# Desktop AI pet robot: product brief

**Who needs it, and why**
- Schools, training firms and character-merchandise houses want a friendly companion on the desk. It stays where it is put, shows an animated face, sees, listens and answers through an online language service.
- They sell it under their own characters and reopen our price every year.

**Targets**
- 10,000 a year, at a factory cost of 45 dollars or less.
- At most 150 mm wide, 110 mm deep and 140 mm high. At most 450 g.
- A face picture of at least 90 mm diagonal.
- Conversation with a user 1 m in front, in a quiet room.
- 5 hours away from a socket, at an average draw of 1.3 W.
- One control, under the hand that pats the robot. It clicks wherever it is pressed, at 4 N or less.

**Loads and surroundings**
- A firm pat on the control: 50 N.
- A fall on the face must not free the battery. Take 300 N on the battery.
- It stays upright when tilted 15 degrees in any direction.
- Dry, dusty desks indoors. No water protection is needed.

**Must fit**
- USB Type-C leads, 5 V, 2 A, with plug bodies up to 12.35 x 6.5 mm.

**Look and service**
- No screws, grilles or open holes show from the front.
- The battery can be exchanged with a screwdriver.

**The maker**
- A plastics moulder that assembles small electronics by hand.
- Its moulds may have no more than two side slides each, and it has no welding equipment.

**Design reasoning**

## What the brief amounts to

Five hours at 1.3 W is 6.5 Wh. The hard loads are a 50 N pat and 300 N from the battery in a fall. The look pushes screws, grille and sound ports to the back, while the user sits in front. Two slides per mould decide how the body may be split.

## Four choices that fix the layout

| Choice | Taken | Alternative, and why it loses |
|---|---|---|
| Expression | Screen and voice only | A nodding head needs a motor, a pivot that survives the pat, and a flexing display cable. The 45 dollar aim rules it out. |
| Picture | 4-inch panel, window 84 x 56.5 mm, 101 mm diagonal | A 3.5-inch panel gives 89 mm and misses 90. |
| Body split | Shallow front, deep rear, upright seam | Left and right halves put the seam across the glass seat and through the button's hole. |
| Speaker | 40 mm, facing the rear | Only about 22 mm of height is left under the glass, and a grille there would show. In the floor it would take the battery's low place. |

With the seam near the face, the grille, microphone ports, USB opening and screw wells all lie along the mould's draw. Only the roof's hole and the recesses underneath need slides: two, the limit.

The body is 130 mm wide, 97 mm deep and 125 mm high on its feet. The face leans back 5.5 degrees, toward a seated user's eyes.

## Glass, display and camera in one stack

The cover glass, 105 x 88 x 1.1 mm, lies on 0.5 mm foam tape on a ledge that gives about 25 cm² of bond. The white rim stands 0.5 mm ahead of the glass, so a flat fall lands on the rim.

A 3 mm foam frame, squeezed to 2 mm, closes the gap to the display and rings the camera. It keeps out dust and stray light. A black carrier holds the panel, the camera and, on its back, the main board. Panel and camera are fitted to it on the bench, and it goes into the front shell with four screws.

## A button that clicks at its rim

A hard stop under the cap could end a rim press before the switch clicks, so only the switch ends the stroke: 0.25 mm of play and 0.25 mm of switch travel.

Three moulded arms, 2 x 1.5 mm and about 26 mm long, lift the cap. At the click each is bent about 1 mm: 3 x 3EI/L³ gives 0.6 N. With the switch's 2.55 N that makes 3.2 N in the middle. At the rim the cap tips about its far flange, so the force falls to roughly 3.2 x 12.8/24 = 1.7 N.

The price is that the switch takes the whole pat. Two runners on a shelf under the roof therefore support the board right under it.

## Holding the battery in a fall

A protected 18650 cell of 2,600 mAh holds 9.6 Wh. A flat pouch would pack more easily, but its soft case shouldn't be clamped against 300 N. The cell lies low, in saddles of the rear shell, so no ballast spends the mass limit.

A clamp holds it from the front. Each leg has a toe in the floor and a screwed pillar above. A leg carries 150 N between supports 29 mm apart: a moment of about 1,100 N·mm, or 12 MPa at the tips of its 8 mm ribs. The plate between the legs is weaker. At the 2.4 mm of the shell walls, with the load spread evenly over its foam pad, the estimate is 30 to 45 MPa, and ABS yields at about 40. The plate is therefore 3.4 mm thick, which brings the upper figure to 45 x (2.4/3.4)² = 22 MPa if the legs don't twist. If they do, it spans the 48 mm between pillars: 150 x (24 - 14)/(20 x 3.4²/6) = 39 MPa, about yield. The legs' twist must be worked out, or the plate ribbed. Before release it must hold the cell in the fall test. A lithium cell that breaks loose can be crushed or shorted.

## Sound at the back

A screwed cup closes off the air behind the speaker; it holds about 55 cm³, less the speaker's own body. Without it, the speaker's rear sound would fill the case and reach the microphones. The grille has 61 holes of 2.4 mm, 276 mm² open.

The two microphones listen through ports in the rear roll, 64 mm apart. The path from microphone to open air is about 7.3 mm, so its quarter-wave resonance is 343/(4 x 0.0073) = 11.7 kHz, above speech. A silicone boot seals each port and a cloth mesh keeps dust out.

## Materials and processes at 10,000 a year

| Pieces | Material | Process | What it asks of the shape |
|---|---|---|---|
| Front and rear shell, button | White ABS | Injection moulding | 2.4 mm shell walls, thin ribs against sink, no paint |
| Carrier, cup, clamp | Black ABS | Injection moulding, no slides | One draw; only the lips of the cup's forks strip out |
| Feet, microphone boots | Silicone | Compression moulding | Barbs that strip out |
| Gaskets, pads, cover tape | Foam | Die cutting | Flat outlines |
| Meshes | Polyester cloth | Die cutting | Plain discs |
| Display tape, label | PET | Die cutting | Flat outlines |
| Four boards | FR4 | Etched, machine placed | Keyed sockets |

Glass, display, camera, speaker, microphones, cell, switch, connectors and 24 screws are bought.

## Wiring, assembly and service

Two flexes join display and camera to the main board. Four harnesses in foam sleeves lie in forks on the cup, with slack to part the shells by 60 mm.

1. Tape and glass go into the front shell, then the foam frame, the filled carrier and the main board.
2. The rear shell takes feet, label, button and top board, then microphones, USB board, speaker cup, cell and clamp.
3. The halves stand 60 mm apart while the plugs go in, the cell's last. The unit is tested open.
4. Four 2.9 mm screws, in wells 67 mm deep from the back, close it.

To change the cell: four case screws, the four plugs on the main board, so that the halves come fully apart, and two clamp screws. Then the clamp lifts 2.8 mm and comes out forward, and the cell's sleeve is pulled out of its fork.

## Verdicts

| Target | Verdict |
|---|---|
| Size | Met: 130 x 97 x 125 mm, limit 150 x 110 x 140 |
| Mass, 450 g | Budget 365 g, estimate 399 g; to be weighed. The rear shell is the heavy piece. |
| Picture | Met: 101 mm, 90 asked |
| 1.3 W and 5 h | To be tested. At an assumed 85% conversion, 9.6 x 0.85/1.3 = 6.3 h new, and about 5 h with a fifth of the capacity gone. |
| Click at 4 N or less | 3.2 N at most by calculation, before the switch's tolerance; to be tested |
| Pat of 50 N | To be tested, above all on the switch, which takes the whole load. The shelf is estimated at 16 MPa and 0.45 mm of sink. |
| Fall, 300 N | To be tested, once both are mended or cleared: the clamp's 3.4 mm plate is estimated at 22 to 39 MPa, the speaker cup's lugs at 64 |
| Tilt of 15 degrees | To be tested. With the centre of mass estimated 30 mm behind the seam and 60 mm up, it tips forward, its worst way, at about 24 degrees. |
| Conversation at 1 m | To be tested. Speaker and microphones both face away from the user. |
| Online answers | Not shown. Processor, radio and antenna aren't in the model yet and must be chosen. |
| Dust | To be tested; face, grille and microphone ports are covered, but the button's gap, the USB opening and the clamp's slots in the floor stay open |
| USB Type-C | Met: the relief is 13 x 7 mm, the largest plug 12.35 x 6.5 |
| Clean front | Met: glass closes the front shell's only opening |
| Battery exchange | Met: six screws, and plugs pulled by hand |
| Two slides per mould | Met: the rear shell uses both |
| No welding | Met: screws, barbs and tape |
| 45 dollars | Not costed; parts, moulds and labour must be priced. No motor, springs moulded into the button, unpainted ABS and die-cut seals serve it. |

Two more weak spots remain. Charging at 0.3 A takes about nine hours, so it is an overnight job. And 300 N on a 47 g cell means 650 g of shock, which also puts about 100 N on each screw lug of the speaker cup. Each is 7 mm wide and 2 mm thick, its screw 3 mm off the flange: 100 x 3/(7 x 2²/6) = 64 MPa, past yield. They must be about 3 mm thick, for 29 MPa. The fall test must cover those lugs.

design.py (build123d, millimetres) builds the pieces and their assembly, and ends with product, the parts list, where each made piece names the folder of its shop programs. Its other words: bodies: what moves as one, the first standing still; joins: how the copies of a body hold; joints: a tree, each at 0 in the pose drawn; flexible: thin and springy; stops: copies that meet at the end of a range; followers: pushed along until they touch; cables: drawn only; order: each copy with the way it comes from, and how far; show: about six seconds of the product at work; bends: pressed aside as the other moves; yearly: how many are made in a year; spec: the ratings, loads, sizes and flows of such a product. Part 1 of 2:

FILE: design.py
"""Desktop AI pet robot: a rounded cube with a display for its face, a camera, two microphones, a speaker and one button."""
import functools
import math

from build123d import *


def tan(degrees):
    return math.tan(math.radians(degrees))


# Body. The seam crosses y = 0 at half height; both shells are drawn along y.
BODY_W, BODY_H, BODY_R, BODY_BOW = 130, 122, 30, 0.7
FOOT_H = 3
MID = FOOT_H + BODY_H / 2
REAR, REAR_ROLL = 77, 13
WALL = 2.4
DRAFT, RIB_DRAFT = 1, 0.5
RIB, STOUT_RIB = 1.0, 1.4  # at the tip
INSIDE = REAR - WALL
SEAM_LEAN, SEAM_GAP = 2, 0.2
LAND, LIP_PLAY, LIP_DEEP = 1.25, 0.15, 2  # stepped lip
TAB_X, TOP_TAB_X, TAB_Y, TAB_H = 22, 12, 9, 3.5  # six tabs back the rear shell's walls, which warp inward
TAB_PLAY, TAB_LEAD, TAB_LEAD_L = 0.15, 1.5, 3  # their chamfered tips lead the shells together

# Face. Depths run inward from the cover's outer face.
FACE_Y, FACE_Z, FACE_LEAN = -15, MID + 5.5, 5.5
COVER_W, COVER_H, COVER_R, COVER_BOW, COVER_DROP = 105, 88, 22.5, 1.5, 0.5
COVER_T, COVER_GAP, COVER_EDGE = 1.1, 0.15, 0.5
BEVEL_W, BEVEL_DEEP, CREST, CREST_W = 2, 1, 0.5, 0.5
WINDOW_W, WINDOW_H, WINDOW_R = 84, 56.5, 4
CAMERA_V, CAMERA_WINDOW = 36, 5
TAPE_T = 0.5
LEDGE_T, LEDGE_PLAY = 1.5, 0.6  # the ledge reaches in to the gasket, and gives the tape 25 cm2
LEDGE = COVER_T + TAPE_T
FOAM_T, FOAM_FITTED, SEAL_WEB = 3, 2, 3.2  # the gaskets and the cell's pad are squeezed by a third
LCD_W, LCD_H, LCD_T, LCD_U = 94.6, 60.9, 2.5, 3  # 4-inch panel with its driver at +x
LCD_FRONT = LEDGE + FOAM_FITTED
LCD_BACK = LCD_FRONT + LCD_T
LCD_TAPE_T, LCD_TAPE_WEB = 0.2, 6  # a frame of tape holds the panel in the carrier
TRAY = LCD_BACK + LCD_TAPE_T
CAMERA_W, CAMERA_BASE, CAMERA_BARREL, CAMERA_BACK, LENS_DEEP = 8.5, 3, 7, 8.3, 1.4
FLEX_T, FLEX_BEND, FLEX_PITCH = 0.3, 3, 0.5

# Screws that form their own thread: 2 mm inside, 2.9 mm for case and speaker
SCREW_D, SCREW_L, SHORT_SCREW_L, SCREW_HEAD, SCREW_HEAD_H = 2, 8, 6, 3.8, 1.66
PILOT, CLEAR, BOSS, SPIGOT = 1.65, 2.3, 4.4, 4.7
LARGE_SCREW_D, LARGE_SCREW_L, LARGE_PILOT, LARGE_CLEAR, LARGE_BOSS = 2.9, 9.5, 2.35, 3.2, 5.8
WELL_X, WELL_Z, WELL_Y, WELL_WALL, WELL_FLOOR, FRONT_GUSSET_Y, GUSSET_Y = 46, 44, 8, 1.4, 2, -3, 24
WELL_D, WELL_SEAT, WELL_FUNNEL, WELL_SOCKET = 8.5, 6, 3, 2.5  # room for a bit with a holding sleeve; funnels lead in screw and boss
WELLS = [(i * WELL_X, MID + j * WELL_Z) for j in (1, -1) for i in (1, -1)]
CORNERS = [Location(place, turn) for place, turn in zip(WELLS, (45, 135, -45, -135))]  # x points into the shell's corner

# Carrier and main board
TRAY_T, TRAY_RIM, TRAY_RIM_H, TRAY_PLAY = 1.8, 1.4, 2.4, 0.2
EAR_X, EAR_Z, EAR_Y, EAR_T, EAR_D = 55.5, 20, -3, 1.8, 7.2
EARS = [(i * EAR_X, FACE_Z + j * EAR_Z) for j in (1, -1) for i in (1, -1)]
BOARD_T, THIN_BOARD_T, BOARD_HOLE, BOARD_R = 1.6, 1, 2.4, 2
MAIN_W, MAIN_H, MAIN_Y = 80, 55, 2
MAIN_HOLES = [(i * 36, j * 23.5) for j in (1, -1) for i in (1, -1)]
DISPLAY_WAYS, CAMERA_WAYS = 14, 24
DISPLAY_SOCKET, CAMERA_SOCKET = (-34, 0, -90), (0, 21.5, 180)  # on the board: x, y, turn
POWER_SOCKET, CELL_SOCKET, SPEAKER_SOCKET, KEY_SOCKET = (31, -14.5, 0), (32, 15, 0), (-31, -14, 0), (20, 22, 0)
FPC_H, FPC_BACK, FPC_MOUTH, FPC_GRIP, FPC_SLOT = 2, 1.2, 4.4, 3.5, 0.9  # Hirose FH12
PH = dict(pitch=2, over=5.95, ends=3.8, deep=5, high=6.6, middle=1.75, wall=0.8, pin=0.5, top=8.6)  # JST PH, upright
SH = dict(pitch=1, over=3, ends=2, deep=2.9, high=4.25, middle=0.45, wall=0.45, pin=0.25, top=5.6)  # JST SH, upright
PLUG_GRIP = 0.04

# Button and top board
BUTTON_Y, BUTTON_D, BUTTON_GAP, DIMPLE_D, DIMPLE_DEEP = 32, 22.4, 0.4, 4.5, 0.3
ROOF = MID + BODY_H / 2 - BUTTON_Y * tan(DRAFT)
TOP_Z, TOP_W, TOP_FRONT, TOP_REAR = 116.5, 36, -19, 17  # the board's upper face, and its edges from the button
RAIL_LIP, RAIL_PLAY, RAIL_Y, END_PLAY = 1.5, 0.3, 22, 0.3
SHELF_DROP, SHELF_T, RUNNER_X, RUNNER_T = 4.2, 1.8, 2.7, 1.2  # two runners on a shelf carry the board right under the switch
RAIL_SPREAD = (BUTTON_Y + TOP_REAR - RAIL_Y) * tan(RIB_DRAFT)  # what the draft takes along the board
SHELF_X, SHELF_Z, SHELF_R = TOP_W / 2 + RAIL_PLAY + RAIL_SPREAD, TOP_Z - SHELF_DROP, 1.5  # its inside corners
SHELF_ROOT, RUNNER_ROOT = WALL / 4, 0.5  # radii at their roots, kept small against sink in roof and back
SWITCH_W, SWITCH_H, SWITCH_BODY, SWITCH_PLUNGER, SWITCH_SPAN, SWITCH_PITCH = 5.2, 1.5, 0.8, 2, 6.4, 3.7  # Alps SKQG
SWITCH_TRAVEL, SWITCH_FORCE = 0.25, 2.55
STEM_W, STEM_L, STEM_T, STEM_PLAY = 3, 6, 1.1, 0.25  # the play takes the scatter of switch, board and mouldings
STROKE = STEM_PLAY + SWITCH_TRAVEL  # only the switch ends it, so that a press on the rim clicks too
CAP_T, FLANGE_D, FLANGE_T, KEY_W, KEY_R = 1.5, 25.6, 2.4, 3, 20
ARM_R, ARM_W, ARM_T, ARM_SWEEP, ARM_PRELOAD = 15.2, 2, 1.5, 98, 0.5  # with the switch, 3.2 N at the click
FLANGE_TOP = ROOF - WALL - 0.1 - TOP_Z
FLANGE_LOW = FLANGE_TOP - FLANGE_T
TOP_SOCKET = (-7, -14.5, 0)

# Microphones. Their ports lie level in the rear roll; short and flared, they resonate above 11 kHz
MIC_X, MIC_Z, MIC_PORT, MIC_MOUTH, MIC_HOLE, MIC_OFFSET = 32, 115, 1, 1.7, 0.5, 0.77
MIC_SEAT_Y, MIC_SEAT_D, MIC_MESH_D, MIC_MESH_T = 71.2, 5, 4.8, 0.15
BOOT_W, BOOT_D, BOOT_H, BOOT_WEB, BOOT_BORE, BOOT_SQUEEZE = 9.6, 4.2, 1.6, 0.8, 1.3, 0.35
BOOT_PEG, BOOT_PEG_X, BOOT_BARB = 1.5, 3.3, 0.35
MIC_BOARD_Y = MIC_SEAT_Y - MIC_MESH_T - BOOT_H + BOOT_SQUEEZE  # its rear face
MIC_BOARD_W, MIC_BOARD_LOW, MIC_BOARD_HIGH, MIC_NOTCH_W, MIC_NOTCH_LOW = 75, -16, 2.8, 44, -6.5  # from the ports; the notch clears the shelf
MICS = [(i * MIC_X, 0) for i in (1, -1)]
MIC_SCREWS = [(i * MIC_X, -7.5) for i in (1, -1)]
MIC_PEGS, MIC_PEG_D, MIC_PEG_HOLE, MIC_REST_D = [(i * 9, -11) for i in (1, -1)], 1.8, 2, 3.4
MIC_SOCKET = (0, -11.5, 0)

# Speaker and chamber
SPEAKER_Z, SPEAKER_Y = 70, INSIDE - 5.9  # the back of its flange
SPEAKER_W, SPEAKER_CUT, SPEAKER_PITCH, SPEAKER_HOLE, SPEAKER_RING = 40, 37, 33, 3.2, 2
SPEAKER_FLANGE, SPEAKER_TRAY, SPEAKER_PLATE, MAGNET_D, MAGNET_ID, MAGNET_T = 0.8, 8, 2, 30, 14, 6
SEAT_D, GASKET_ID, MESH_T = 36.8, 33.6, 0.5
GRILLE_HOLE, GRILLE_PITCH, GRILLE_RINGS = 2.4, 3.6, 4
CUP_W, CUP_R, CUP_DEEP, CUP_WALL, CUP_FLANGE, CUP_FLANGE_T = 46, 6, 28, 1.6, 4.5, 2
CUP_ROOT, CUP_RIB_ROOT, FORK_ROOT = CUP_WALL / 2, 0.6, 0.4  # radii at the roots of flange and bosses, of the ribs, and of the forks
CUP_SCREWS = [(i * 30.5, j * 17) for j in (1, -1) for i in (1, -1)]
SPEAKER_SCREWS = [(i * SPEAKER_PITCH / 2, -i * SPEAKER_PITCH / 2) for i in (1, -1)]  # pegs of the shell enter the other two holes
CUP_PILOT_DEEP, CUP_CORE_D, CUP_CORE_DEEP = 12, 3, 16
CHAMBER_W, TERMINAL_R, TERMINAL_PITCH = 50.4, 17.7, 6
LEAD_D, LEAD_NOTCH_W = 0.8, 1.8  # the speaker's lead leaves under the gasket, in a notch with a dab of sealant

# Four forks on the cup hold the foam sleeves of the harnesses
SLEEVE_D, FORK_T, FORK_L, FORK_H, FORK_LIP = 4, 1.4, 6, 6.5, 0.25
POWER_FORK, CELL_FORK, SPEAKER_FORK, KEY_FORK = (-8, -14, 90), (-13, 4, 0), (13, -8, 180), (10, 15, 0)  # from the speaker's axis: x, z, heading

# USB-C inlet (USB Type-C receptacle, shell 8.94 x 3.26)
USB_Z, USB_W, USB_H, USB_TALL, USB_RELIEF = 24, 8.94, 3.26, 9.3, 1
RELIEF_W, RELIEF_H, RELIEF_R = 13, 7, 1  # for the largest USB Type-C overmould, 12.35 x 6.5
USB_Y = REAR - USB_RELIEF - USB_TALL  # the face of the board
USB_BOARD_W, USB_BOARD_LOW, USB_BOARD_HIGH, USB_SCREW_X = 32, -6, 15, 11.5
INLET_SOCKET = (0, 8, 180)

# Protected 18650 cell, its cradle and clamp
CELL_D, CELL_L, CELL_Y, CELL_Z = 18.6, 69, 47, 19
CELL_ROOM, CELL_LEAD, END_PAD_D, END_PAD_T = 72, 0.5, 14, 2  # the end ribs take cells to 70.5 long; foam discs on the cell fill the rest
CRADLE_X, CLAMP_Z, CLAMP_T, CLAMP_BOSS_Y, PAD_W, PAD_H = 24, 34.5, 3.4, 60, 56, 12
PILLAR_D, PILLAR_BORE, PILLAR_FLOOR, PILLAR_HOOD = 9.4, 6.6, 1.8, 1
CLAMP_LOW, CLAMP_HIGH, CLAMP_RIB, CLAMP_RIB_H, CLAMP_RIB_X = 7, 27, 1.5, 8, 5
CLAMP_LEG, CLAMP_ROOT, PILLAR_ROOT = 13.6, 0.8, 1.2  # the legs are wide enough for the radii at their ribs and pillars
TOE_W, TOE_Z, TOE_PLAY, TOE_LIFT = 12, 4.4, 0.3, 2.8  # its two toes stand in slots of the floor, so that each leg is held at both ends
CLAMP_Y = CELL_Y - CELL_D / 2 - FOAM_FITTED

# Feet and label
FOOT_X, FOOT_FRONT, FOOT_D, FOOT_SOLE = 31.5, 11, 19, 17
REAR_FOOT_X, FOOT_REAR = 26, 53
SEAT_Z, SEAT_SLOPE, PEG_D, PEG_X, BARB_Z, BARB = 5, 3.5, 3, 2.5, 7, 0.55  # the seat follows the floor's rise
COLLAR_D, COLLAR_Z = 4.4, 5.7  # the peg's root stands in a counterbore, which leads the barb in
PEG_LAND_W, PEG_LAND_Z = 5.6, 6.8  # lands under the front barbs, as high as the drafted floor is under the rear ones
FEET = [Location((i * x, y, 0), (0, 0, 90 - 90 * i)) for x, y in ((FOOT_X, FOOT_FRONT), (REAR_FOOT_X, FOOT_REAR)) for i in (1, -1)]
LABEL_W, LABEL_H, LABEL_T, LABEL_SUNK = 30, 22, 0.2, 0.45

ON = (Align.CENTER, Align.CENTER, Align.MIN)
UNDER = (Align.CENTER, Align.CENTER, Align.MAX)


def leaning(y, z, lean):
    """A plane that looks forward and leans back."""
    return Plane((0, y, z), x_dir=(1, 0, 0), z_dir=(0, -1, tan(lean)))


def forward(y, z=0):
    return leaning(y, z, 0)


def rearward(y, z=0):
    return Plane((0, y, z), x_dir=(-1, 0, 0), z_dir=(0, 1, 0))


FACE = leaning(FACE_Y, FACE_Z, FACE_LEAN)
SEAM = leaning(0, MID, SEAM_LEAN)
LIP_TIP = SEAM.offset(-SEAM_GAP / 2 - LIP_DEEP)
FOOT_SEAT = Plane((0, 0, SEAT_Z), x_dir=(1, 0, tan(SEAT_SLOPE)), z_dir=(-tan(SEAT_SLOPE), 0, 1))
LABEL_SEAT = Plane((0, BUTTON_Y, FOOT_H + BUTTON_Y * tan(DRAFT) + LABEL_SUNK), x_dir=(1, 0, 0), z_dir=(0, tan(DRAFT), -1))
MAIN = rearward(MAIN_Y + BOARD_T, FACE_Z).location  # the four boards' upper faces
TOP = Location((0, BUTTON_Y, TOP_Z), (RIB_DRAFT, 0, 0))
INLET = rearward(USB_Y, USB_Z).location
ARRAY = forward(MIC_BOARD_Y - THIN_BOARD_T, MIC_Z).location


def bowed(w, h, r, bow):
    """A rectangle with bowed sides and round corners, all arcs tangent."""
    x, y = w / 2 - bow - r, h / 2 - bow - r
    s, t = 2 * math.atan(bow / y), 2 * math.atan(bow / x)
    side, top = (x + r * math.cos(s), y + r * math.sin(s)), (x + r * math.sin(t), y + r * math.cos(t))
    with BuildSketch() as outline:
        with BuildLine():
            for i in (1, -1):
                ThreePointArc((i * side[0], -side[1]), (i * w / 2, 0), (i * side[0], side[1]))
                ThreePointArc((-top[0], i * top[1]), (0, i * h / 2), (top[0], i * top[1]))
                for j in (1, -1):
                    RadiusArc((i * side[0], j * side[1]), (i * top[0], j * top[1]), -i * j * r)
        make_face()
    return outline.sketch


def body_outline(inset):
    return bowed(BODY_W - 2 * inset, BODY_H - 2 * inset, BODY_R - inset, BODY_BOW)


def cover_outline(more):
    return Pos(0, -COVER_DROP) * bowed(COVER_W + 2 * more, COVER_H + 2 * more, COVER_R + more, COVER_BOW)


def cover_loft(*rows):
    """A ruled solid through the cover's outline, grown and sunk by each row."""
    with BuildPart() as solid:
        loft([FACE.offset(-deep) * cover_outline(more) for more, deep in rows], ruled=True)
    return solid.part


def tray_block(u, v, w, h, r, deep, length, slope=2):
    """A block that stands on the leaning face at that depth, but is drawn along y."""
    foot, less = FACE.offset(-deep) * Pos(u, v), abs(length) * tan(slope)
    with BuildPart() as block:
        loft([foot * rounded(w, h, r), Pos(0, length, 0) * foot * rounded(w - 2 * less, h - 2 * less, r - less)], ruled=True)
    return block.part


def rounded(w, h, r):
    with BuildSketch() as outline:
        RectangleRounded(w, h, r)
    return outline.sketch


def post(d, length, slope=RIB_DRAFT):
    """A boss or pin, d across at its tip on z = 0, that widens down to its root."""
    with BuildPart() as cone:
        Cone(d / 2 + length * tan(slope), d / 2, length, align=UNDER)
    return cone.part


def pilot(deep, d=PILOT, screw=SCREW_D):
    """The drafted hole of a boss, down from z = 0, with its lead-in."""
    with BuildPart() as hole:
        Cone(d / 2 - deep * tan(RIB_DRAFT), d / 2, deep, align=UNDER)
        Cone(d / 2 - 0.1, screw / 2 + 0.1, 0.2 * screw, align=UNDER)
    return hole.part


def lead_in(wide, long, across):
    """The wedge that chamfers a rib's tip on z = 0, on its side x = 0; the rib lies toward -x and -z."""
    with BuildPart() as wedge:
        with BuildSketch(Plane.XZ):
            Polygon((-wide, 0), (wide, -2 * long), (wide, 0), align=None)
        extrude(amount=across / 2, both=True)
    return wedge.part


@functools.cache
def rear_body(inset):
    """The rear shell's skin, or a body that much inside it."""
    with BuildPart() as body:
        extrude(forward(-5, MID) * body_outline(inset), amount=-(REAR + 5 - inset))
        draft(body.faces().filter_by(GeomType.CYLINDER), Plane.XZ, -DRAFT)
        fillet(body.faces().sort_by(Axis.Y)[-1].edges(), REAR_ROLL - inset)
    return body.part


@functools.cache
def front_body(inset, past=0):
    """The front shell's skin, a quarter ellipse from the seam to the crest, or a body that much inside it and past the seam."""
    more, first, last = BEVEL_W + CREST_W, math.radians(2.5), math.radians(87)
    crest = FACE.from_local_coords((0, -COVER_DROP, CREST - inset))
    at_seam = (BODY_W - 2 * inset, BODY_H - 2 * inset, BODY_R - inset, BODY_BOW, MID)
    at_crest = (COVER_W + 2 * more, COVER_H + 2 * more, COVER_R + more, COVER_BOW, crest.Z)
    sections = [leaning(past, MID, SEAM_LEAN) * body_outline(inset - past * tan(2 * DRAFT))] if past else []
    for k in range(11):
        turn = first + (last - first) * k / 10
        inward = (math.cos(first) - math.cos(turn)) / (math.cos(first) - math.cos(last))
        ahead = (math.sin(turn) - math.sin(first)) / (math.sin(last) - math.sin(first))
        *size, z = (a + (b - a) * inward for a, b in zip(at_seam, at_crest))
        y = -SEAM_GAP / 2 + (crest.Y + SEAM_GAP / 2) * ahead
        sections.append(leaning(y, z, SEAM_LEAN + (FACE_LEAN - SEAM_LEAN) * ahead) * bowed(*size))
    with BuildPart() as body:
        loft(sections)
    return body.part


def cover_pocket():
    """The bevel, and the seat that takes tape and glass."""
    return cover_loft((2 * BEVEL_W - 0.3, -CREST - BEVEL_DEEP), (0.3, BEVEL_DEEP - CREST), (COVER_GAP, LEDGE))


def tab_tips():
    """The outer corner of each tab's tip, with x toward the wall, and the tab's height. The upper two also keep the top board in."""
    def inside(half, span, off, y):
        return half - WALL - TAB_PLAY - y * tan(DRAFT) - BODY_BOW * (off / (span - BODY_R)) ** 2

    top_y = BUTTON_Y + TOP_FRONT - END_PLAY
    side, low, high = inside(BODY_W / 2, BODY_H / 2, 0, TAB_Y), inside(BODY_H / 2, BODY_W / 2, TAB_X, TAB_Y), inside(BODY_H / 2, BODY_W / 2, TOP_TAB_X, top_y)
    return [(rearward(y, MID).location * Location(place, turn), height) for i in (1, -1) for y, place, turn, height in (
        (TAB_Y, (i * side, 0), 90 - 90 * i, TAB_H), (TAB_Y, (i * TAB_X, -low), -90, TAB_H), (top_y, (i * TOP_TAB_X, high), 90, MID + high - TOP_Z + TAB_H))]


def front_fittings():
    """Bosses, gussets and tabs inside the front shell."""
    with BuildPart() as room:
        add(front_body(LAND + 0.6, LIP_DEEP + 0.6))
        split(bisect_by=LIP_TIP.offset(0.3))
        add(rear_body(WALL + TAB_PLAY))
    with BuildPart() as fittings:
        with Locations(*[rearward(WELL_Y).location * corner for corner in CORNERS]):
            add(post(LARGE_BOSS, WELL_Y + 25))
        with BuildSketch(forward(FRONT_GUSSET_Y)):
            with Locations(*CORNERS):
                Rectangle(12, RIB, align=(Align.MIN, Align.CENTER))
        extrude(amount=20, taper=-RIB_DRAFT)
        with Locations(*[rearward(EAR_Y).location * Pos(*place) for place in EARS]):
            add(post(BOSS, 16))
        for tip, height in tab_tips():
            with BuildSketch(Plane(tip)):
                with Locations((WALL, 0)):
                    Rectangle(height + WALL, RIB, align=(Align.MAX, Align.CENTER))
            extrude(amount=-30, taper=-RIB_DRAFT)
        add(room.part, mode=Mode.INTERSECT)
        with Locations(*[tip for tip, _ in tab_tips()]):
            add(lead_in(TAB_LEAD, TAB_LEAD_L, 2 * RIB), mode=Mode.SUBTRACT)
    return fittings.part


@functools.cache
def make_front_shell():
    tip, rim = SEAM_GAP / 2 + LIP_DEEP, SEAL_WEB + LEDGE_PLAY
    with BuildPart() as lip:
        loft([leaning(y, MID, SEAM_LEAN) * body_outline(LAND + LIP_PLAY + y * tan(2 * DRAFT) + lead) for y, lead in ((-0.5, 0), (tip - 0.6, 0), (tip, 0.25))], ruled=True)
    with BuildPart() as shell:
        add(front_body(0))
        add(cover_pocket(), mode=Mode.SUBTRACT)
        crest = shell.faces().filter_by(GeomType.PLANE).sort_by(Axis(FACE.origin, FACE.z_dir))[-1]
        fillet(crest.inner_wires()[0].edges(), 1.5)
        add(lip.part)
        add(front_body(WALL, LIP_DEEP + 0.6), mode=Mode.SUBTRACT)
        add(cover_loft((2.1, LEDGE), (1.2, LEDGE + LEDGE_T)))
        add(front_fittings())
        for v, w, h, r in ((0, WINDOW_W, WINDOW_H, WINDOW_R), (CAMERA_V - 2, CAMERA_WINDOW, CAMERA_WINDOW + 4, 1)):
            add(tray_block(0, v, w + 2 * rim, h + 2 * rim, r + rim, LEDGE + LEDGE_T + 0.2, -LEDGE_T - 0.5), mode=Mode.SUBTRACT)
        for x, z in WELLS:
            with Locations(rearward(WELL_Y).location * Pos(x, z)):
                add(pilot(WELL_Y + (9.6 if z > MID else 15.5), LARGE_PILOT, LARGE_SCREW_D), mode=Mode.SUBTRACT)
        for x, z in EARS:
            with Locations(rearward(EAR_Y).location * Pos(x, z)):
                add(pilot(7.5 if z > FACE_Z else 11.3), mode=Mode.SUBTRACT)
    return shell.part


def cell_cradle():
    """Two saddles, two end ribs that are braced on the lower wells, and the gussets of the clamp's bosses."""
    front = CELL_Y - 5
    with BuildPart() as cradle:
        with BuildSketch(rearward(front, CELL_Z + 7)):
            with GridLocations(2 * CRADLE_X, 0, 2, 1):
                Rectangle(RIB, 24, align=(Align.CENTER, Align.MAX))
        extrude(amount=REAR - front, taper=-RIB_DRAFT)
        with BuildSketch(Plane.YZ):
            with Locations((CELL_Y, CELL_Z)):
                Circle(CELL_D / 2)
                Polygon((-6, -CELL_D / 2 - 0.6), (1, -CELL_D / 2 + 0.1), (7, 0), (7, 12), (-6, 12), align=None)
        extrude(amount=CRADLE_X + 2, both=True, mode=Mode.SUBTRACT)
        with BuildSketch(rearward(front, CELL_Z + 3)):
            with GridLocations(CELL_ROOM + STOUT_RIB, 0, 2, 1):
                Rectangle(STOUT_RIB, 20, align=(Align.CENTER, Align.MAX))
        extrude(amount=REAR - front, taper=-RIB_DRAFT)
        with Locations(*[forward(front, CELL_Z).location * Location((i * CELL_ROOM / 2, 0), 90 + 90 * i) for i in (1, -1)]):
            add(lead_in(CELL_LEAD, 4 * CELL_LEAD, 2 * CELL_D), mode=Mode.SUBTRACT)
        with BuildSketch(rearward(front + 1, MID - WELL_Z)):
            with GridLocations(WELL_X + (CELL_ROOM + STOUT_RIB) / 2, 0, 2, 1):
                Rectangle(WELL_X - (CELL_ROOM + STOUT_RIB) / 2, RIB)
        extrude(amount=REAR - front, taper=-RIB_DRAFT)
        with BuildSketch(rearward(CLAMP_BOSS_Y + PILLAR_HOOD + 1, CLAMP_Z)):
            with GridLocations(2 * CRADLE_X, 0, 2, 1):
                Rectangle(RIB + 0.1, CLAMP_Z - CELL_Z, align=(Align.CENTER, Align.MAX))
        extrude(amount=REAR - CLAMP_BOSS_Y, taper=-RIB_DRAFT)
    return cradle.part


def top_shelf():
    """The shelf that hangs under the roof on two webs."""
    half = [(SHELF_X + STOUT_RIB, SHELF_Z - SHELF_T), (SHELF_X + STOUT_RIB, ROOF), (SHELF_X, ROOF), (SHELF_X, SHELF_Z)]
    with BuildPart() as shelf:
        with BuildSketch(rearward(RAIL_Y)):
            Polygon(*half, *[(-x, z) for x, z in reversed(half)], align=None)
        extrude(amount=REAR - RAIL_Y)
        draft(shelf.faces().filter_by(Axis.Y, reverse=True), rearward(RAIL_Y), -RIB_DRAFT)
        outer, inner, _ = shelf.edges().filter_by_position(Axis.Y, RAIL_Y + 1, REAR - 1).group_by(Axis.Z)
        fillet(outer, SHELF_R + STOUT_RIB)
        fillet(inner, SHELF_R)
        add(rear_body(WALL / 2), mode=Mode.INTERSECT)
    return shelf.part


def top_runners():
    """The top board lies on them. Behind it they rise to the roof, stop it and take the button's key between them."""
    with BuildPart() as runners:
        with BuildSketch(rearward(RAIL_Y, SHELF_Z - SHELF_T / 2)):
            with GridLocations(2 * RUNNER_X, 0, 2, 1):
                Rectangle(RUNNER_T, ROOF - SHELF_Z, align=(Align.CENTER, Align.MIN))
        extrude(amount=REAR - RAIL_Y, taper=-RIB_DRAFT)
        with Locations(TOP * Pos(0, TOP_REAR + END_PLAY, -THIN_BOARD_T)):
            Box(TOP_W, REAR, ROOF - SHELF_Z, align=(Align.CENTER, Align.MAX, Align.MIN), mode=Mode.SUBTRACT)
        with Locations(forward(RAIL_Y, TOP_Z - THIN_BOARD_T).location * Rot(0, 0, 90)):
            add(lead_in(TAB_LEAD, TAB_LEAD_L, TOP_W), mode=Mode.SUBTRACT)
        add(rear_body(WALL / 2), mode=Mode.INTERSECT)
    return runners.part


def rear_fittings():
    """Screw wells, the shelf's lips, speaker and microphone seats, chamber wall, cradle, lands and bosses inside the rear shell."""
    with BuildPart() as fittings:
        with Locations(*[forward(WELL_Y - WELL_SOCKET).location * corner for corner in CORNERS]):
            add(post(WELL_D + 2 * WELL_WALL, REAR, DRAFT))
        with BuildSketch(rearward(GUSSET_Y)):
            with Locations(*CORNERS):
                Rectangle(14, RIB, align=(Align.MIN, Align.CENTER))
        extrude(amount=REAR - GUSSET_Y, taper=-RIB_DRAFT)
        add(cell_cradle())
        with BuildSketch(rearward(RAIL_Y, TOP_Z + TOP_REAR * tan(RIB_DRAFT) + RAIL_PLAY + RAIL_SPREAD)):  # lips over the top board's edges
            with GridLocations(2 * SHELF_X - RAIL_LIP + STOUT_RIB / 2, 0, 2, 1):
                Rectangle(RAIL_LIP + STOUT_RIB / 2, RIB, align=(Align.CENTER, Align.MIN))
        extrude(amount=REAR - RAIL_Y, taper=-RIB_DRAFT)
        with BuildSketch(rearward(FOOT_FRONT - PEG_D, PEG_LAND_Z)):
            with GridLocations(2 * (FOOT_X + PEG_X), 0, 2, 1):
                Rectangle(PEG_LAND_W, WALL, align=(Align.CENTER, Align.MAX))
        extrude(amount=REAR - FOOT_FRONT, taper=-RIB_DRAFT)
        with BuildSketch(rearward(SPEAKER_Y + SPEAKER_RING + FOAM_FITTED, SPEAKER_Z)):
            Circle(SEAT_D / 2 + 0.7)
            Circle(SEAT_D / 2 - 0.7, mode=Mode.SUBTRACT)
        extrude(amount=5, taper=-DRAFT)
        with BuildSketch(rearward(SPEAKER_Y + FOAM_FITTED, SPEAKER_Z)):
            RectangleRounded(CHAMBER_W + 1.3, CHAMBER_W + 1.3, CUP_R + 2.85)
            RectangleRounded(CHAMBER_W - 1.3, CHAMBER_W - 1.3, CUP_R + 1.55, mode=Mode.SUBTRACT)
        extrude(amount=7, taper=-DRAFT)
        with Locations(*[forward(SPEAKER_Y - 1, SPEAKER_Z).location * Pos(-x, z) for x, z in SPEAKER_SCREWS]):
            add(post(SPEAKER_HOLE - 0.4, 9))
        with Locations(*[forward(MIC_SEAT_Y, MIC_Z).location * Pos(*place) for place in MICS]):
            add(post(MIC_SEAT_D, 6, DRAFT))
        with Locations(*[forward(MIC_BOARD_Y, MIC_Z).location * Pos(*place) for place in MIC_PEGS]):
            add(post(MIC_REST_D, 7))
            Cone(MIC_PEG_D / 2, MIC_PEG_D / 2 - 0.2, 2.5 * THIN_BOARD_T, align=ON)
        with Locations(*rear_bosses(), *microphone_bosses()):
            add(post(BOSS, REAR - CLAMP_BOSS_Y))
        add(rear_body(WALL / 2), mode=Mode.INTERSECT)
    return fittings.part


def rear_bosses():
    """The tops of the bosses for chamber cup, USB board and cell clamp."""
    return [*(forward(SPEAKER_Y, SPEAKER_Z).location * Pos(*place) for place in CUP_SCREWS),
            *(forward(y, z).location * Pos(i * x, 0) for x, y, z in ((USB_SCREW_X, USB_Y, USB_Z), (CRADLE_X, CLAMP_BOSS_Y, CLAMP_Z)) for i in (1, -1))]


def microphone_bosses():
    return [forward(MIC_BOARD_Y, MIC_Z).location * Pos(*place) for place in MIC_SCREWS]


def screw_well():
    """The well behind a case screw's seat on z = 0, its hole, and the socket for the front shell's boss."""
    with BuildPart() as well:
        with Locations((0, 0, -WELL_FUNNEL)):
            add(post(WELL_D, REAR, DRAFT))
        Cone(WELL_D / 2, WELL_SEAT / 2, WELL_FUNNEL, align=UNDER)
        Cylinder(LARGE_CLEAR / 2, WELL_FLOOR, align=ON)
        Cone(LARGE_CLEAR / 2 + 0.3, LARGE_CLEAR / 2, 0.3, align=ON)
        with Locations((0, 0, WELL_FLOOR)):
            Cone(LARGE_BOSS / 2 + 0.15, WELL_D / 2, WELL_SOCKET, align=ON)
    return well.part


def toe_slots():
    """The slots in the floor, on whose front faces the cell clamp's toes bear."""
    with BuildPart() as slots:
        with BuildSketch(Plane.XY.offset(CLAMP_LOW)):
            with Locations((CRADLE_X, CLAMP_Y - CLAMP_T), (-CRADLE_X, CLAMP_Y - CLAMP_T)):
                Rectangle(TOE_W + 2 * TOE_PLAY, CLAMP_T + TOE_PLAY, align=(Align.CENTER, Align.MIN))
        extrude(amount=-2 * CLAMP_LOW, taper=-RIB_DRAFT)
    return slots.part


def foot_seat():
    """What is taken from the floor for one foot."""
    with BuildPart() as seat:
        with Locations(Location((0, 0, SEAT_Z + 1), 90)):
            add(post(FOOT_D + 0.2, 10, DRAFT))
        split(bisect_by=FOOT_SEAT, keep=Keep.BOTTOM)
        with Locations((PEG_X, 0, SEAT_Z + 3)):
            add(post(PEG_D + 0.1, 5, DRAFT))
        with Locations((PEG_X, 0, COLLAR_Z + 0.1)):
            add(post(COLLAR_D + 0.2, 2, DRAFT))
    return seat.part


def label_seat():
    with BuildPart() as seat:
        with BuildSketch(LABEL_SEAT):
            RectangleRounded(LABEL_W + 0.6, LABEL_H + 0.6, 2.3)
        extrude(amount=8, taper=-3 * DRAFT)
    return seat.part


def button_hole():
    with BuildPart() as hole:
        with Locations((0, BUTTON_Y, ROOF - WALL - 1)):
            Cone(BUTTON_D / 2 + BUTTON_GAP - 0.1, BUTTON_D / 2 + BUTTON_GAP - 0.1 + 10 * tan(DRAFT), 10, align=ON)
    return hole.part


@functools.cache
def make_rear_shell():
    with BuildPart() as rebate:
        add(rear_body(LAND))
        split(bisect_by=LIP_TIP)
    with BuildPart() as shell:
        add(rear_body(0))
        split(bisect_by=SEAM.offset(-SEAM_GAP / 2), keep=Keep.BOTTOM)
        add(rear_body(WALL), mode=Mode.SUBTRACT)
        add(rebate.part, mode=Mode.SUBTRACT)
        add(top_shelf())
        fillet(shell.edges(Select.NEW).filter_by_position(Axis.Y, RAIL_Y + 1, REAR), SHELF_ROOT)
        add(top_runners())
        fillet(shell.edges(Select.NEW).filter_by_position(Axis.Y, BUTTON_Y, REAR).filter_by(Axis.X, tolerance=30, reverse=True), RUNNER_ROOT)
        add(button_hole(), mode=Mode.SUBTRACT)
        add(rear_fittings())
        with Locations(*FEET):
            add(foot_seat(), mode=Mode.SUBTRACT)
        add(label_seat(), mode=Mode.SUBTRACT)
        add(toe_slots(), mode=Mode.SUBTRACT)
        with Locations(*[forward(WELL_Y + WELL_FLOOR).location * Pos(*place) for place in WELLS]):
            add(screw_well(), mode=Mode.SUBTRACT)
        with Locations(*[rearward(MIC_SEAT_Y, MIC_Z).location * Pos(*place) for place in MICS]):
            Cone(MIC_PORT / 2, MIC_MOUTH / 2, REAR - MIC_SEAT_Y, align=ON, mode=Mode.SUBTRACT)
        for boss in (*rear_bosses(), *microphone_bosses()):
            with Locations(boss):
                add(pilot(INSIDE + 0.8 - boss.position.Y), mode=Mode.SUBTRACT)
        with BuildSketch(rearward(INSIDE - 0.2, SPEAKER_Z)):
            Circle(GRILLE_HOLE / 2)
            for ring in range(1, GRILLE_RINGS + 1):
                with PolarLocations(ring * GRILLE_PITCH, 6 * ring):
                    Circle(GRILLE_HOLE / 2)
        extrude(amount=WALL + 1, mode=Mode.SUBTRACT)
        with BuildSketch(rearward(INSIDE - 0.2, USB_Z)):  # USB Type-C opening, and relief for the plug's body
            RectangleRounded(USB_W + 0.4, USB_H + 0.4, 1.5)
        extrude(amount=WALL, mode=Mode.SUBTRACT)
        with BuildSketch(rearward(REAR - USB_RELIEF, USB_Z)):
            RectangleRounded(RELIEF_W, RELIEF_H, RELIEF_R)
        extrude(amount=2, taper=-5, mode=Mode.SUBTRACT)
    return shell.part


def make_cover():
    with BuildPart() as cover:
        extrude(cover_outline(0), amount=COVER_T, dir=(0, 0, -1))
        fillet(cover.faces().sort_by(Axis.Z)[-1].edges(), COVER_EDGE)
    return cover.part


def make_cover_tape():
    with BuildPart() as tape:
        extrude(cover_outline(0), amount=TAPE_T, dir=(0, 0, 1))
        with BuildSketch():
            RectangleRounded(WINDOW_W, WINDOW_H, WINDOW_R)
            with Locations((0, CAMERA_V)):
                Circle(CAMERA_WINDOW / 2)
        extrude(amount=TAPE_T, mode=Mode.SUBTRACT)
    return tape.part


def make_face_gasket():
    with BuildPart() as gasket:
        with BuildSketch() as outline:
            RectangleRounded(WINDOW_W + 2 * SEAL_WEB, WINDOW_H + 2 * SEAL_WEB, WINDOW_R + SEAL_WEB)
            with Locations((0, CAMERA_V)):
                Circle(CAMERA_WINDOW / 2 + SEAL_WEB)
                Rectangle(CAMERA_WINDOW + 2 * SEAL_WEB, CAMERA_V - WINDOW_H / 2, align=(Align.CENTER, Align.MAX))
                Circle(CAMERA_WINDOW / 2, mode=Mode.SUBTRACT)
            RectangleRounded(WINDOW_W, WINDOW_H, WINDOW_R, mode=Mode.SUBTRACT)
        extrude(amount=FOAM_T)
    return gasket.part


def make_display():
    with BuildPart() as display:
        with Locations((LCD_U, 0)):
            Box(LCD_W, LCD_H, LCD_T, align=ON)
    return display.part


def make_display_tape():
    w, h = LCD_W - 2, LCD_H - 2
    with BuildPart() as tape:
        with BuildSketch():
            with Locations((LCD_U, 0)):
                RectangleRounded(w, h, 1)
                RectangleRounded(w - 2 * LCD_TAPE_WEB, h - 2 * LCD_TAPE_WEB, 2, mode=Mode.SUBTRACT)
        extrude(amount=LCD_TAPE_T)
    return tape.part


def make_camera():
    shoulder, nose = CAMERA_BACK - LCD_FRONT, CAMERA_BACK - LEDGE
    with BuildPart() as camera:
        Box(CAMERA_W, CAMERA_W, CAMERA_BASE, align=ON)
        Cylinder(CAMERA_BARREL / 2, shoulder, align=ON)
        Cylinder(CAMERA_WINDOW / 2 - 0.15, nose, align=ON)
        with Locations((0, 0, nose)):
            Cone(1.2, CAMERA_WINDOW / 2 - 0.35, 0.8, align=UNDER, mode=Mode.SUBTRACT)
            Cylinder(1.2, LENS_DEEP, align=UNDER, mode=Mode.SUBTRACT)
    return camera.part


def make_lens():
    with BuildPart() as lens:
        with BuildSketch(Plane.XZ):
            with BuildLine():
                Polyline((0, 0.9), (0, 0), (1.2, 0), (1.2, 0.5))
                TangentArc((0, 0.9), (1.2, 0.5), tangent=(1, 0))
            make_face()
        revolve(axis=Axis.Z)
    return lens.part


def flex(plane, points, width):
    """A flexible circuit along those points, with its bends."""
    with BuildPart() as ribbon:
        with BuildSketch(plane):
            with BuildLine():
                FilletPolyline(*points, radius=FLEX_BEND)
            trace(line_width=FLEX_T)
        extrude(amount=width / 2, both=True)
    return ribbon.part


FLEX_Y = MAIN_Y + BOARD_T + FPC_SLOT
DISPLAY_EDGE = FACE.from_local_coords((LCD_U + LCD_W / 2, 0, -LCD_BACK + 1.1))
DISPLAY_FLEX = [(DISPLAY_EDGE.X, DISPLAY_EDGE.Y), (EAR_X, DISPLAY_EDGE.Y), (EAR_X, FLEX_Y), (-DISPLAY_SOCKET[0] + FPC_MOUTH - FPC_GRIP, FLEX_Y)]
CAMERA_EDGE, CAMERA_BEND = (FACE.from_local_coords((0, CAMERA_V + CAMERA_W / 2 + v, 0.4 - CAMERA_BACK)) for v in (0, 5))
CAMERA_FLEX = [(CAMERA_EDGE.Y, CAMERA_EDGE.Z), (CAMERA_BEND.Y, CAMERA_BEND.Z), (FLEX_Y, CAMERA_BEND.Z), (FLEX_Y, FACE_Z + CAMERA_SOCKET[1] + FPC_MOUTH - FPC_GRIP)]


def make_display_flex():
    with BuildPart() as tail:
        add(flex(Plane.XY.offset(FACE_Z), DISPLAY_FLEX, (DISPLAY_WAYS + 1) * FLEX_PITCH))
    return tail.part


def make_camera_flex():
    with BuildPart() as tail:
        add(flex(Plane.YZ, CAMERA_FLEX, 6))
        with Locations((0, *CAMERA_FLEX[-1])):
            Box((CAMERA_WAYS + 1) * FLEX_PITCH, FLEX_T, 7, align=ON)
    return tail.part


def camera_pocket():
    with BuildPart() as pocket:
        add(tray_block(0, CAMERA_V + 0.1, CAMERA_W + 0.2, CAMERA_W + 0.5, 0.2, CAMERA_BACK, -5, -DRAFT))
        add(tray_block(0, CAMERA_V + CAMERA_W / 2 + 1, 6.6, 4, 0.2, CAMERA_BACK, -5, -DRAFT))
    return pocket.part


@functools.cache
def make_carrier():
    w, h = LCD_W + 2 * TRAY_PLAY, LCD_H + 3 * TRAY_PLAY
    frame_w, frame_h = (2 * size for size in MAIN_HOLES[0])
    with BuildPart() as back:
        with Locations(*[rearward(MAIN_Y, FACE_Z).location * Pos(*place) for place in MAIN_HOLES]):
            add(post(BOSS, 16, DRAFT))
        with Locations(*[rearward(EAR_Y + EAR_T).location * Pos(*place) for place in EARS]):
            add(post(EAR_D, 14, DRAFT))
        for i in (1, -1):
            add(tray_block(0, i * frame_h / 2 - 0.4, frame_w, 1.2, 0.3, TRAY + 1, 4, DRAFT))
            add(tray_block(i * frame_w / 2, -0.4, 1.2, frame_h, 0.3, TRAY + 1, 4, DRAFT))
            for j in (1, -1):
                add(tray_block(i * (EAR_X + frame_w / 2) / 2, j * EAR_Z - 0.4, EAR_X - frame_w / 2, 1.2, 0.3, TRAY + 1, 4, DRAFT))
                add(tray_block(i * (EAR_X - 5), j * EAR_Z - 0.5, 10, 6, 0.3, TRAY, TRAY_T))
        split(bisect_by=FACE.offset(-TRAY), keep=Keep.BOTTOM)
    with BuildPart() as rim:
        add(tray_block(LCD_U, 0.1, w + 2 * TRAY_RIM, h + 2 * TRAY_RIM, 1.7, TRAY, -TRAY_RIM_H))
        add(tray_block(0, CAMERA_V, CAMERA_W + 3.4, CAMERA_W + 3.4, 1.7, TRAY, -1.2))
        add(tray_block(LCD_U, 0.1, w, h, 0.3, TRAY, -TRAY_RIM_H - 1, -2), mode=Mode.SUBTRACT)
        add(tray_block(LCD_U + w / 2, 0, 8, 11, 0.3, TRAY, -TRAY_RIM_H - 1, -2), mode=Mode.SUBTRACT)
        add(tray_block(0, h / 2, CAMERA_W + 1, 5, 0.3, TRAY, -TRAY_RIM_H - 1, -2), mode=Mode.SUBTRACT)
    with BuildPart() as carrier:
        add(tray_block(LCD_U, 0.1, w + 2 * TRAY_RIM, h + 2 * TRAY_RIM, 1.7, TRAY, TRAY_T))
        add(tray_block(0, CAMERA_V, CAMERA_W + 3.4, CAMERA_W + 3.4, 1.7, TRAY, CAMERA_BACK - TRAY + 1.4))
        add(rim.part)
        add(back.part)
        add(camera_pocket(), mode=Mode.SUBTRACT)
        for i in (1, -1):
            add(tray_block(i * 17, 0, 22, 30, 4, TRAY - 0.5, 3, -2), mode=Mode.SUBTRACT)
        for x, z in MAIN_HOLES:
            with Locations(rearward(MAIN_Y, FACE_Z).location * Pos(x, z)):
                add(pilot(7.3 if z > 0 else 11.6), mode=Mode.SUBTRACT)
        with Locations(*[rearward(EAR_Y).location * Pos(*place) for place in EARS]):
            add(post(SPIGOT, 12, DRAFT), mode=Mode.SUBTRACT)
            Cylinder(CLEAR / 2, EAR_T, align=ON, mode=Mode.SUBTRACT)
    return carrier.part


def make_main_board():
    with BuildPart() as board:
        with BuildSketch():
            RectangleRounded(MAIN_W, MAIN_H, BOARD_R)
            with Locations(*MAIN_HOLES):
                Circle(BOARD_HOLE / 2, mode=Mode.SUBTRACT)
        extrude(amount=BOARD_T)
    return board.part


def make_top_board():
    with BuildPart() as board:
        with BuildSketch():
            with Locations((0, (TOP_FRONT + TOP_REAR) / 2)):
                RectangleRounded(TOP_W, TOP_REAR - TOP_FRONT, BOARD_R)
        extrude(amount=THIN_BOARD_T)
    return board.part


def make_microphone_board():
    with BuildPart() as board:
        with BuildSketch() as outline:
            with Locations((0, MIC_BOARD_LOW)):
                Rectangle(MIC_BOARD_W, MIC_BOARD_HIGH - MIC_BOARD_LOW, align=(Align.CENTER, Align.MIN))
            with Locations((0, MIC_NOTCH_LOW)):
                Rectangle(MIC_NOTCH_W, MIC_BOARD_HIGH - MIC_BOARD_LOW, align=(Align.CENTER, Align.MIN), mode=Mode.SUBTRACT)
            fillet(outline.vertices(), BOARD_R)
            with Locations(*MICS):
                Circle(MIC_HOLE / 2, mode=Mode.SUBTRACT)
                with GridLocations(2 * BOOT_PEG_X, 0, 2, 1):
                    Circle(BOOT_PEG / 2, mode=Mode.SUBTRACT)
            with Locations(*MIC_SCREWS):
                Circle(BOARD_HOLE / 2, mode=Mode.SUBTRACT)
            with Locations(*MIC_PEGS):
                Circle(MIC_PEG_HOLE / 2, mode=Mode.SUBTRACT)
        extrude(amount=THIN_BOARD_T)
    return board.part


def make_usb_board():
    with BuildPart() as board:
        with BuildSketch():
            with Locations((0, (USB_BOARD_LOW + USB_BOARD_HIGH) / 2)):
                RectangleRounded(USB_BOARD_W, USB_BOARD_HIGH - USB_BOARD_LOW, BOARD_R)
            with GridLocations(2 * USB_SCREW_X, 0, 2, 1):
                Circle(BOARD_HOLE / 2, mode=Mode.SUBTRACT)
        extrude(amount=BOARD_T)
    return board.part


def make_flex_socket(ways):
    with BuildPart() as socket:
        with Locations((0, (FPC_BACK - FPC_MOUTH) / 2)):
            Box((ways - 1) * FLEX_PITCH + 3.6, FPC_BACK + FPC_MOUTH, FPC_H, align=ON)
        with Locations((0, -FPC_MOUTH, FPC_SLOT)):
            Box((ways + 1) * FLEX_PITCH + 0.1, 2 * FPC_GRIP, FLEX_T, mode=Mode.SUBTRACT)
        with Locations((0, FPC_BACK + 0.4)):
            with GridLocations(FLEX_PITCH, 0, ways, 1):
                Box(0.2, 0.8, 0.2, align=ON)
    return socket.part


def make_socket(kind, ways):
    """An upright JST header, with the slot that keys its plug."""
    w, wall = (ways - 1) * kind["pitch"] + kind["ends"], kind["wall"]
    with BuildPart() as socket:
        with Locations((0, kind["middle"])):
            Box(w - kind["ends"] + kind["over"], kind["deep"], kind["high"], align=ON)
            with Locations((0, 0, 2 * wall)):
                Box(w - 2 * wall, kind["deep"] - 2 * wall, kind["high"], align=ON, mode=Mode.SUBTRACT)
                with GridLocations(kind["pitch"], 0, ways, 1):
                    Box(kind["pin"], kind["pin"], kind["high"] / 2, align=ON)
            with Locations((0, kind["deep"] / 2, kind["high"] / 2)):
                Box(kind["pitch"], 4 * wall, kind["high"], align=ON, mode=Mode.SUBTRACT)
        with Locations((0, kind["middle"] - kind["deep"] / 2)):
            with GridLocations(kind["pitch"], 0, ways, 1):
                Box(kind["pin"], 1.6, 0.2, align=ON)
    return socket.part


def make_plug(kind, ways):
    w, wall = (ways - 1) * kind["pitch"] + kind["ends"], kind["wall"]
    with BuildPart() as plug:
        with Locations((0, kind["middle"], 2 * wall)):
            Box(w - 2 * wall + PLUG_GRIP, kind["deep"] - 2 * wall + PLUG_GRIP, kind["top"] - 2 * wall, align=ON)
            chamfer(plug.faces().sort_by(Axis.Z)[0].edges(), 0.3)
            with GridLocations(kind["pitch"], 0, ways, 1):
                Box(kind["pin"], kind["pin"], kind["high"] / 2 + 0.2, align=ON, mode=Mode.SUBTRACT)
        with Locations((0, kind["middle"], kind["top"])):
            Box(w, kind["deep"] - 2 * wall, 0.8, align=UNDER)
            with Locations((0, kind["deep"] / 2 - wall)):
                Box(kind["pitch"] - 0.1, 2 * wall, kind["top"] - kind["high"] / 2 - 0.2, align=UNDER)
    return plug.part


def make_usb_socket():
    with BuildPart() as socket:
        with BuildSketch():
            RectangleRounded(USB_W, USB_H, 1.3)
        extrude(amount=USB_TALL)
        with BuildSketch(Plane.XY.offset(USB_TALL)):  # USB Type-C mouth, 8.34 x 2.56, and its tongue
            RectangleRounded(8.34, 2.56, 1)
        extrude(amount=-6.2, mode=Mode.SUBTRACT)
        Box(6.69, 0.7, USB_TALL - 1.5, align=ON)
    return socket.part


def make_microphone():
    with BuildPart() as microphone:
        with Locations((0, MIC_OFFSET)):
            Box(2.65, 3.5, 1, align=ON)
        Cylinder(0.16, 0.3, align=ON, mode=Mode.SUBTRACT)
    return microphone.part

def make_microphone_boot():
    """Drawn relaxed; the board's screws press its nose squarely on the seat."""
    with BuildPart() as boot:
        with BuildSketch():
            RectangleRounded(BOOT_W, BOOT_D + 0.4, 1.5)
        extrude(amount=BOOT_WEB)
        Cylinder(BOOT_D / 2, BOOT_H, align=ON)
        Cylinder(BOOT_BORE / 2, BOOT_H, align=ON, mode=Mode.SUBTRACT)
        with GridLocations(2 * BOOT_PEG_X, 0, 2, 1):  # barbed pegs, pulled through the board by their tails
            Cylinder(BOOT_PEG / 2, THIN_BOARD_T, align=UNDER)
            with Locations((0, 0, -THIN_BOARD_T)):
                Cylinder(BOOT_PEG / 2 + BOOT_BARB, 0.3, align=UNDER)
                Cylinder(0.5, 4.5, align=UNDER)
                with Locations((0, 0, -0.3)):
                    Cone(0.5, BOOT_PEG / 2 + BOOT_BARB, 1.2, align=UNDER)
    return boot.part


def make_microphone_mesh():
    with BuildPart() as mesh:
        Cylinder(MIC_MESH_D / 2, MIC_MESH_T, align=ON)
    return mesh.part


def make_switch_body():
    with BuildPart() as body:
        Box(SWITCH_W, SWITCH_W, SWITCH_BODY, align=ON)
        with GridLocations(0, SWITCH_PITCH, 1, 2):
            Box(SWITCH_SPAN, 0.5, 0.2, align=ON)
        with Locations((0, 0, SWITCH_BODY)):
            Cylinder(SWITCH_PLUNGER / 2 + 0.05, 0.3 + SWITCH_TRAVEL, align=UNDER, mode=Mode.SUBTRACT)
    return body.part


def make_switch_plunger():
    with BuildPart() as plunger:
        with Locations((0, 0, SWITCH_H)):
            Cylinder(SWITCH_PLUNGER / 2, SWITCH_H - SWITCH_BODY + 0.3, align=UNDER)
        chamfer(plunger.faces().sort_by(Axis.Z)[-1].edges(), 0.1)
    return plunger.part


def make_button():
    """Cap, flange, stem and three spring arms, drawn relaxed; z = 0 is the top board."""
    top = ROOF - TOP_Z
    under_roof = lambda z: Plane((0, 0, z), x_dir=(1, 0, 0), z_dir=(0, tan(DRAFT), 1))
    with BuildPart() as cap:
        with Locations((0, 0, top + 0.5)):
            add(post(BUTTON_D - 0.05, top + 0.5 - FLANGE_LOW, DRAFT))
        split(bisect_by=under_roof(top), keep=Keep.BOTTOM)
        fillet(cap.faces().sort_by(Axis.Z)[-1].edges(), 0.4)
        ball = (DIMPLE_D ** 2 / 4 + DIMPLE_DEEP ** 2) / (2 * DIMPLE_DEEP)
        with Locations(Location((0, 0, top + ball - DIMPLE_DEEP), (0, 90, 0))):
            Sphere(ball, rotation=(0, 0, 180), mode=Mode.SUBTRACT)
    with BuildPart() as button:
        with Locations((0, 0, FLANGE_LOW)):
            Cylinder(FLANGE_D / 2, FLANGE_T + 1, align=ON)
        split(bisect_by=under_roof(FLANGE_TOP), keep=Keep.BOTTOM)
        add(cap.part)
        with Locations((0, 0, top - CAP_T)):
            add(post(BUTTON_D - 2 * CAP_T, 5, DRAFT), mode=Mode.SUBTRACT)
        with BuildSketch(Plane.XY.offset(FLANGE_LOW)):
            with PolarLocations(0, 3, 90):
                SlotArc(CenterArc((0, 0), ARM_R, 0, ARM_SWEEP, mode=Mode.PRIVATE), ARM_W)
                with Locations((FLANGE_D / 2 - 0.5, 0)):
                    Rectangle(ARM_R + ARM_W / 2 + 0.6 - FLANGE_D / 2, KEY_W, align=(Align.MIN, Align.CENTER))
            with Locations((0, KEY_R)):
                Rectangle(KEY_W, KEY_R - ARM_R, align=(Align.CENTER, Align.MAX))
        extrude(amount=ARM_T)
        with PolarLocations(ARM_R, 3, 90 + ARM_SWEEP):
            with Locations((0, 0, -ARM_PRELOAD)):
                Cone(ARM_W / 2 - 0.2, ARM_W / 2 - 0.1, FLANGE_LOW + ARM_PRELOAD, align=ON)
        chamfer(button.edges().group_by(Axis.Z)[0], ARM_PRELOAD)  # the board slides in under them
        with BuildSketch(Plane.XY.offset(SWITCH_H + STEM_PLAY)):
            Rectangle(STEM_W, STEM_T)
            Rectangle(STEM_T, STEM_L)
        extrude(amount=top - CAP_T + 0.1 - SWITCH_H - STEM_PLAY, taper=-RIB_DRAFT)
        with BuildSketch(Plane.XY.offset(FLANGE_LOW + 0.5)):  # ribs carry the finger's force from the rim to the stem
            Rectangle(BUTTON_D - 2, RIB)
            Rectangle(RIB, BUTTON_D - 2)
        extrude(amount=top - CAP_T - FLANGE_LOW - 0.4, taper=-RIB_DRAFT)
    return button.part


def make_speaker_frame():
    a, b = SPEAKER_CUT / 2 - 1.5, SPEAKER_CUT / 2 - 2
    with BuildPart() as frame:
        with BuildSketch(Plane.XZ):
            Polygon((0, -SPEAKER_TRAY), (b, -SPEAKER_TRAY), (a + 0.9, 0), (a + 0.9, 0.8), (a, 0.8), (b - 0.9, 0.8 - SPEAKER_TRAY), (0, 0.8 - SPEAKER_TRAY), align=None)
        revolve(axis=Axis.Z)
        with PolarLocations((a + b) / 2, 4):
            with Locations((0, 0, -SPEAKER_TRAY * 0.48)):
                Box(12, SPEAKER_CUT * 0.42, SPEAKER_TRAY / 2, mode=Mode.SUBTRACT)
        with BuildSketch():
            RectangleRounded(SPEAKER_W, SPEAKER_W, (SPEAKER_W - SPEAKER_PITCH) / 2)
            Circle(a, mode=Mode.SUBTRACT)
            with GridLocations(SPEAKER_PITCH, SPEAKER_PITCH, 2, 2):
                Circle(SPEAKER_HOLE / 2, mode=Mode.SUBTRACT)
        extrude(amount=SPEAKER_FLANGE)
        with Locations((0, 0, -SPEAKER_TRAY), (0, 0, -SPEAKER_TRAY - SPEAKER_PLATE - MAGNET_T)):
            Cylinder(MAGNET_D / 2 - 1, SPEAKER_PLATE, align=UNDER)
        with Locations((0, 0, -SPEAKER_TRAY)):
            Cylinder(MAGNET_ID / 2 - 2, 2 * SPEAKER_PLATE + MAGNET_T, align=UNDER)
    return frame.part


def make_speaker_magnet():
    with BuildPart() as magnet:
        with Locations((0, 0, -SPEAKER_TRAY - SPEAKER_PLATE)):
            Cylinder(MAGNET_D / 2, MAGNET_T, align=UNDER)
            Cylinder(MAGNET_ID / 2, MAGNET_T, align=UNDER, mode=Mode.SUBTRACT)
        chamfer(magnet.edges().filter_by(GeomType.CIRCLE), 0.5)
    return magnet.part


def make_speaker_cone():
    a, c, low, roll = SPEAKER_CUT / 2 - 1.5, MAGNET_ID / 2 - 1.4, 2.5 - SPEAKER_TRAY, 0.08 * SPEAKER_W
    with BuildPart() as cone:
        with BuildSketch(Plane.XZ):
            with BuildLine():
                for z in (0.8, 1.2):
                    Line((a + 1.5, z), (a - 0.5, z))
                    ThreePointArc((a - 0.5, z), (a - 0.5 - roll / 2, z + 0.35 * roll), (a - 0.5 - roll, z))
                    Line((a - 0.5 - roll, z), (c, low + z))
                    ThreePointArc((c, low + z), (c / 2, low + z + 0.26 * c), (0, low + z + 0.35 * c))
                Line((a + 1.5, 0.8), (a + 1.5, 1.2))
                Line((0, low + 0.35 * c + 0.8), (0, low + 0.35 * c + 1.2))
            make_face()
        revolve(axis=Axis.Z)
        with BuildSketch(Plane.XY.offset(0.8)):  # the card ring that holds the edge down
            Circle(SPEAKER_W / 2 - 0.5)
            Circle(a + 0.5, mode=Mode.SUBTRACT)
        extrude(amount=SPEAKER_RING - 0.8)
    return cone.part


def make_speaker_terminals():
    inner = MAGNET_D / 2 - 0.9
    with BuildPart() as terminals:
        with Locations((0, -inner, -SPEAKER_TRAY)):
            Box(10, 2.8, 1, align=(Align.CENTER, Align.MAX, Align.MAX))
        with Locations(*[(i * TERMINAL_PITCH / 2, -inner, -SPEAKER_TRAY - 1) for i in (1, -1)]):
            Box(2.4, TERMINAL_R - inner, 0.5, align=(Align.CENTER, Align.MAX, Align.MAX))
    return terminals.part


def make_speaker_gasket():
    with BuildPart() as gasket:
        Cylinder(SPEAKER_W / 2, FOAM_T, align=ON)
        Cylinder(GASKET_ID / 2, FOAM_T, align=ON, mode=Mode.SUBTRACT)
    return gasket.part


def make_speaker_mesh():
    with BuildPart() as mesh:
        Cylinder(SEAT_D / 2 - 1, MESH_T, align=ON)
    return mesh.part


def make_chamber_gasket():
    with BuildPart() as gasket:
        with BuildSketch():
            RectangleRounded(CHAMBER_W + 3.6, CHAMBER_W + 3.6, CUP_R + 4)
            RectangleRounded(CHAMBER_W - 3.6, CHAMBER_W - 3.6, CUP_R + 0.4, mode=Mode.SUBTRACT)
        extrude(amount=FOAM_T)
    return gasket.part


def fork():
    """Two fingers on z = 0, between which a sleeve that runs along x is pushed past their lips."""
    gap, lip = SLEEVE_D / 2, SLEEVE_D / 2 - FORK_LIP
    with BuildPart() as fingers:
        with BuildSketch(Plane.XY.offset(FORK_H)):
            Rectangle(FORK_L, 2 * (gap + FORK_T))
        extrude(amount=-FORK_H, taper=-DRAFT)
        half = [(gap, 0), (gap + 0.05, SLEEVE_D), (lip + 0.05, SLEEVE_D + 0.4), (gap + 0.4, FORK_H)]
        with BuildSketch(Plane.YZ):
            Polygon(*half, *[(-y, z) for y, z in reversed(half)], align=None)
        extrude(amount=FORK_L, both=True, mode=Mode.SUBTRACT)
    return fingers.part


def make_chamber_cup():
    """Its flange lies on z = 0, its floor toward +z."""
    with BuildPart() as room:
        with BuildSketch():
            RectangleRounded(CUP_W, CUP_W, CUP_R)
        extrude(amount=CUP_DEEP, taper=DRAFT)
        fillet(room.faces().sort_by(Axis.Z)[-1].edges(), 1.5)
        with BuildSketch():  # two ribs and the two bosses press the speaker's flange on its gasket
            with Locations((CUP_W / 2, CUP_W / 4), (-CUP_W / 2, -CUP_W / 4)):
                Rectangle(CUP_W - 2 * 17, RIB)
        extrude(amount=CUP_DEEP + 1, taper=-RIB_DRAFT, mode=Mode.SUBTRACT)
        fillet(room.edges(Select.NEW).group_by(Axis.Z)[-1], CUP_RIB_ROOT)
        with Locations(*SPEAKER_SCREWS):
            add(post(LARGE_BOSS, CUP_DEEP + 1), rotation=(180, 0, 0), mode=Mode.SUBTRACT)
        fillet(room.edges(Select.NEW).group_by(Axis.Z)[-1], CUP_ROOT)
    with BuildPart() as cup:
        with BuildSketch():
            RectangleRounded(CUP_W + 2 * CUP_WALL, CUP_W + 2 * CUP_WALL, CUP_R + CUP_WALL)
        extrude(amount=CUP_DEEP + CUP_WALL, taper=DRAFT)
        fillet(cup.faces().sort_by(Axis.Z)[-1].edges(), 1.5 + CUP_WALL)
        with BuildSketch():
            RectangleRounded(CUP_W + 2 * CUP_FLANGE, CUP_W + 2 * CUP_FLANGE, CUP_R + CUP_FLANGE)
            with GridLocations(0, 2 * CUP_SCREWS[0][1], 1, 2):
                SlotCenterToCenter(2 * CUP_SCREWS[0][0], 7)
            with Locations(*CUP_SCREWS):
                Circle(CLEAR / 2, mode=Mode.SUBTRACT)
        extrude(amount=CUP_FLANGE_T)
        fillet(cup.edges(Select.NEW).group_by(Axis.Z)[-1], CUP_ROOT)
        add(room.part, mode=Mode.SUBTRACT)
        with Locations(*SPEAKER_SCREWS):
            add(pilot(CUP_PILOT_DEEP, LARGE_PILOT, LARGE_SCREW_D), rotation=(180, 0, 0), mode=Mode.SUBTRACT)
            with Locations((0, 0, CUP_DEEP + CUP_WALL - CUP_CORE_DEEP)):  # the bosses are cored from outside, and stay blind
                add(post(CUP_CORE_D, CUP_CORE_DEEP + 1), rotation=(180, 0, 0), mode=Mode.SUBTRACT)
        with Locations((CUP_W / 2, 0)):
            Box(3 * CUP_FLANGE, LEAD_NOTCH_W, LEAD_D, align=ON, mode=Mode.SUBTRACT)
        with Locations(*[Location((x, y, CUP_DEEP + CUP_WALL), turn) for x, y, turn in (POWER_FORK, CELL_FORK, SPEAKER_FORK, KEY_FORK)]):
            add(fork())
        floor = cup.faces().filter_by(Plane.XY).group_by(Axis.Z)[-2][0]
        fillet(floor.inner_wires().edges().filter_by(GeomType.LINE), FORK_ROOT)
    return cup.part


def make_cell():
    with BuildPart() as cell:
        Cylinder(CELL_D / 2, CELL_L)
        fillet(cell.edges().filter_by(GeomType.CIRCLE), 0.8)
    return cell.part
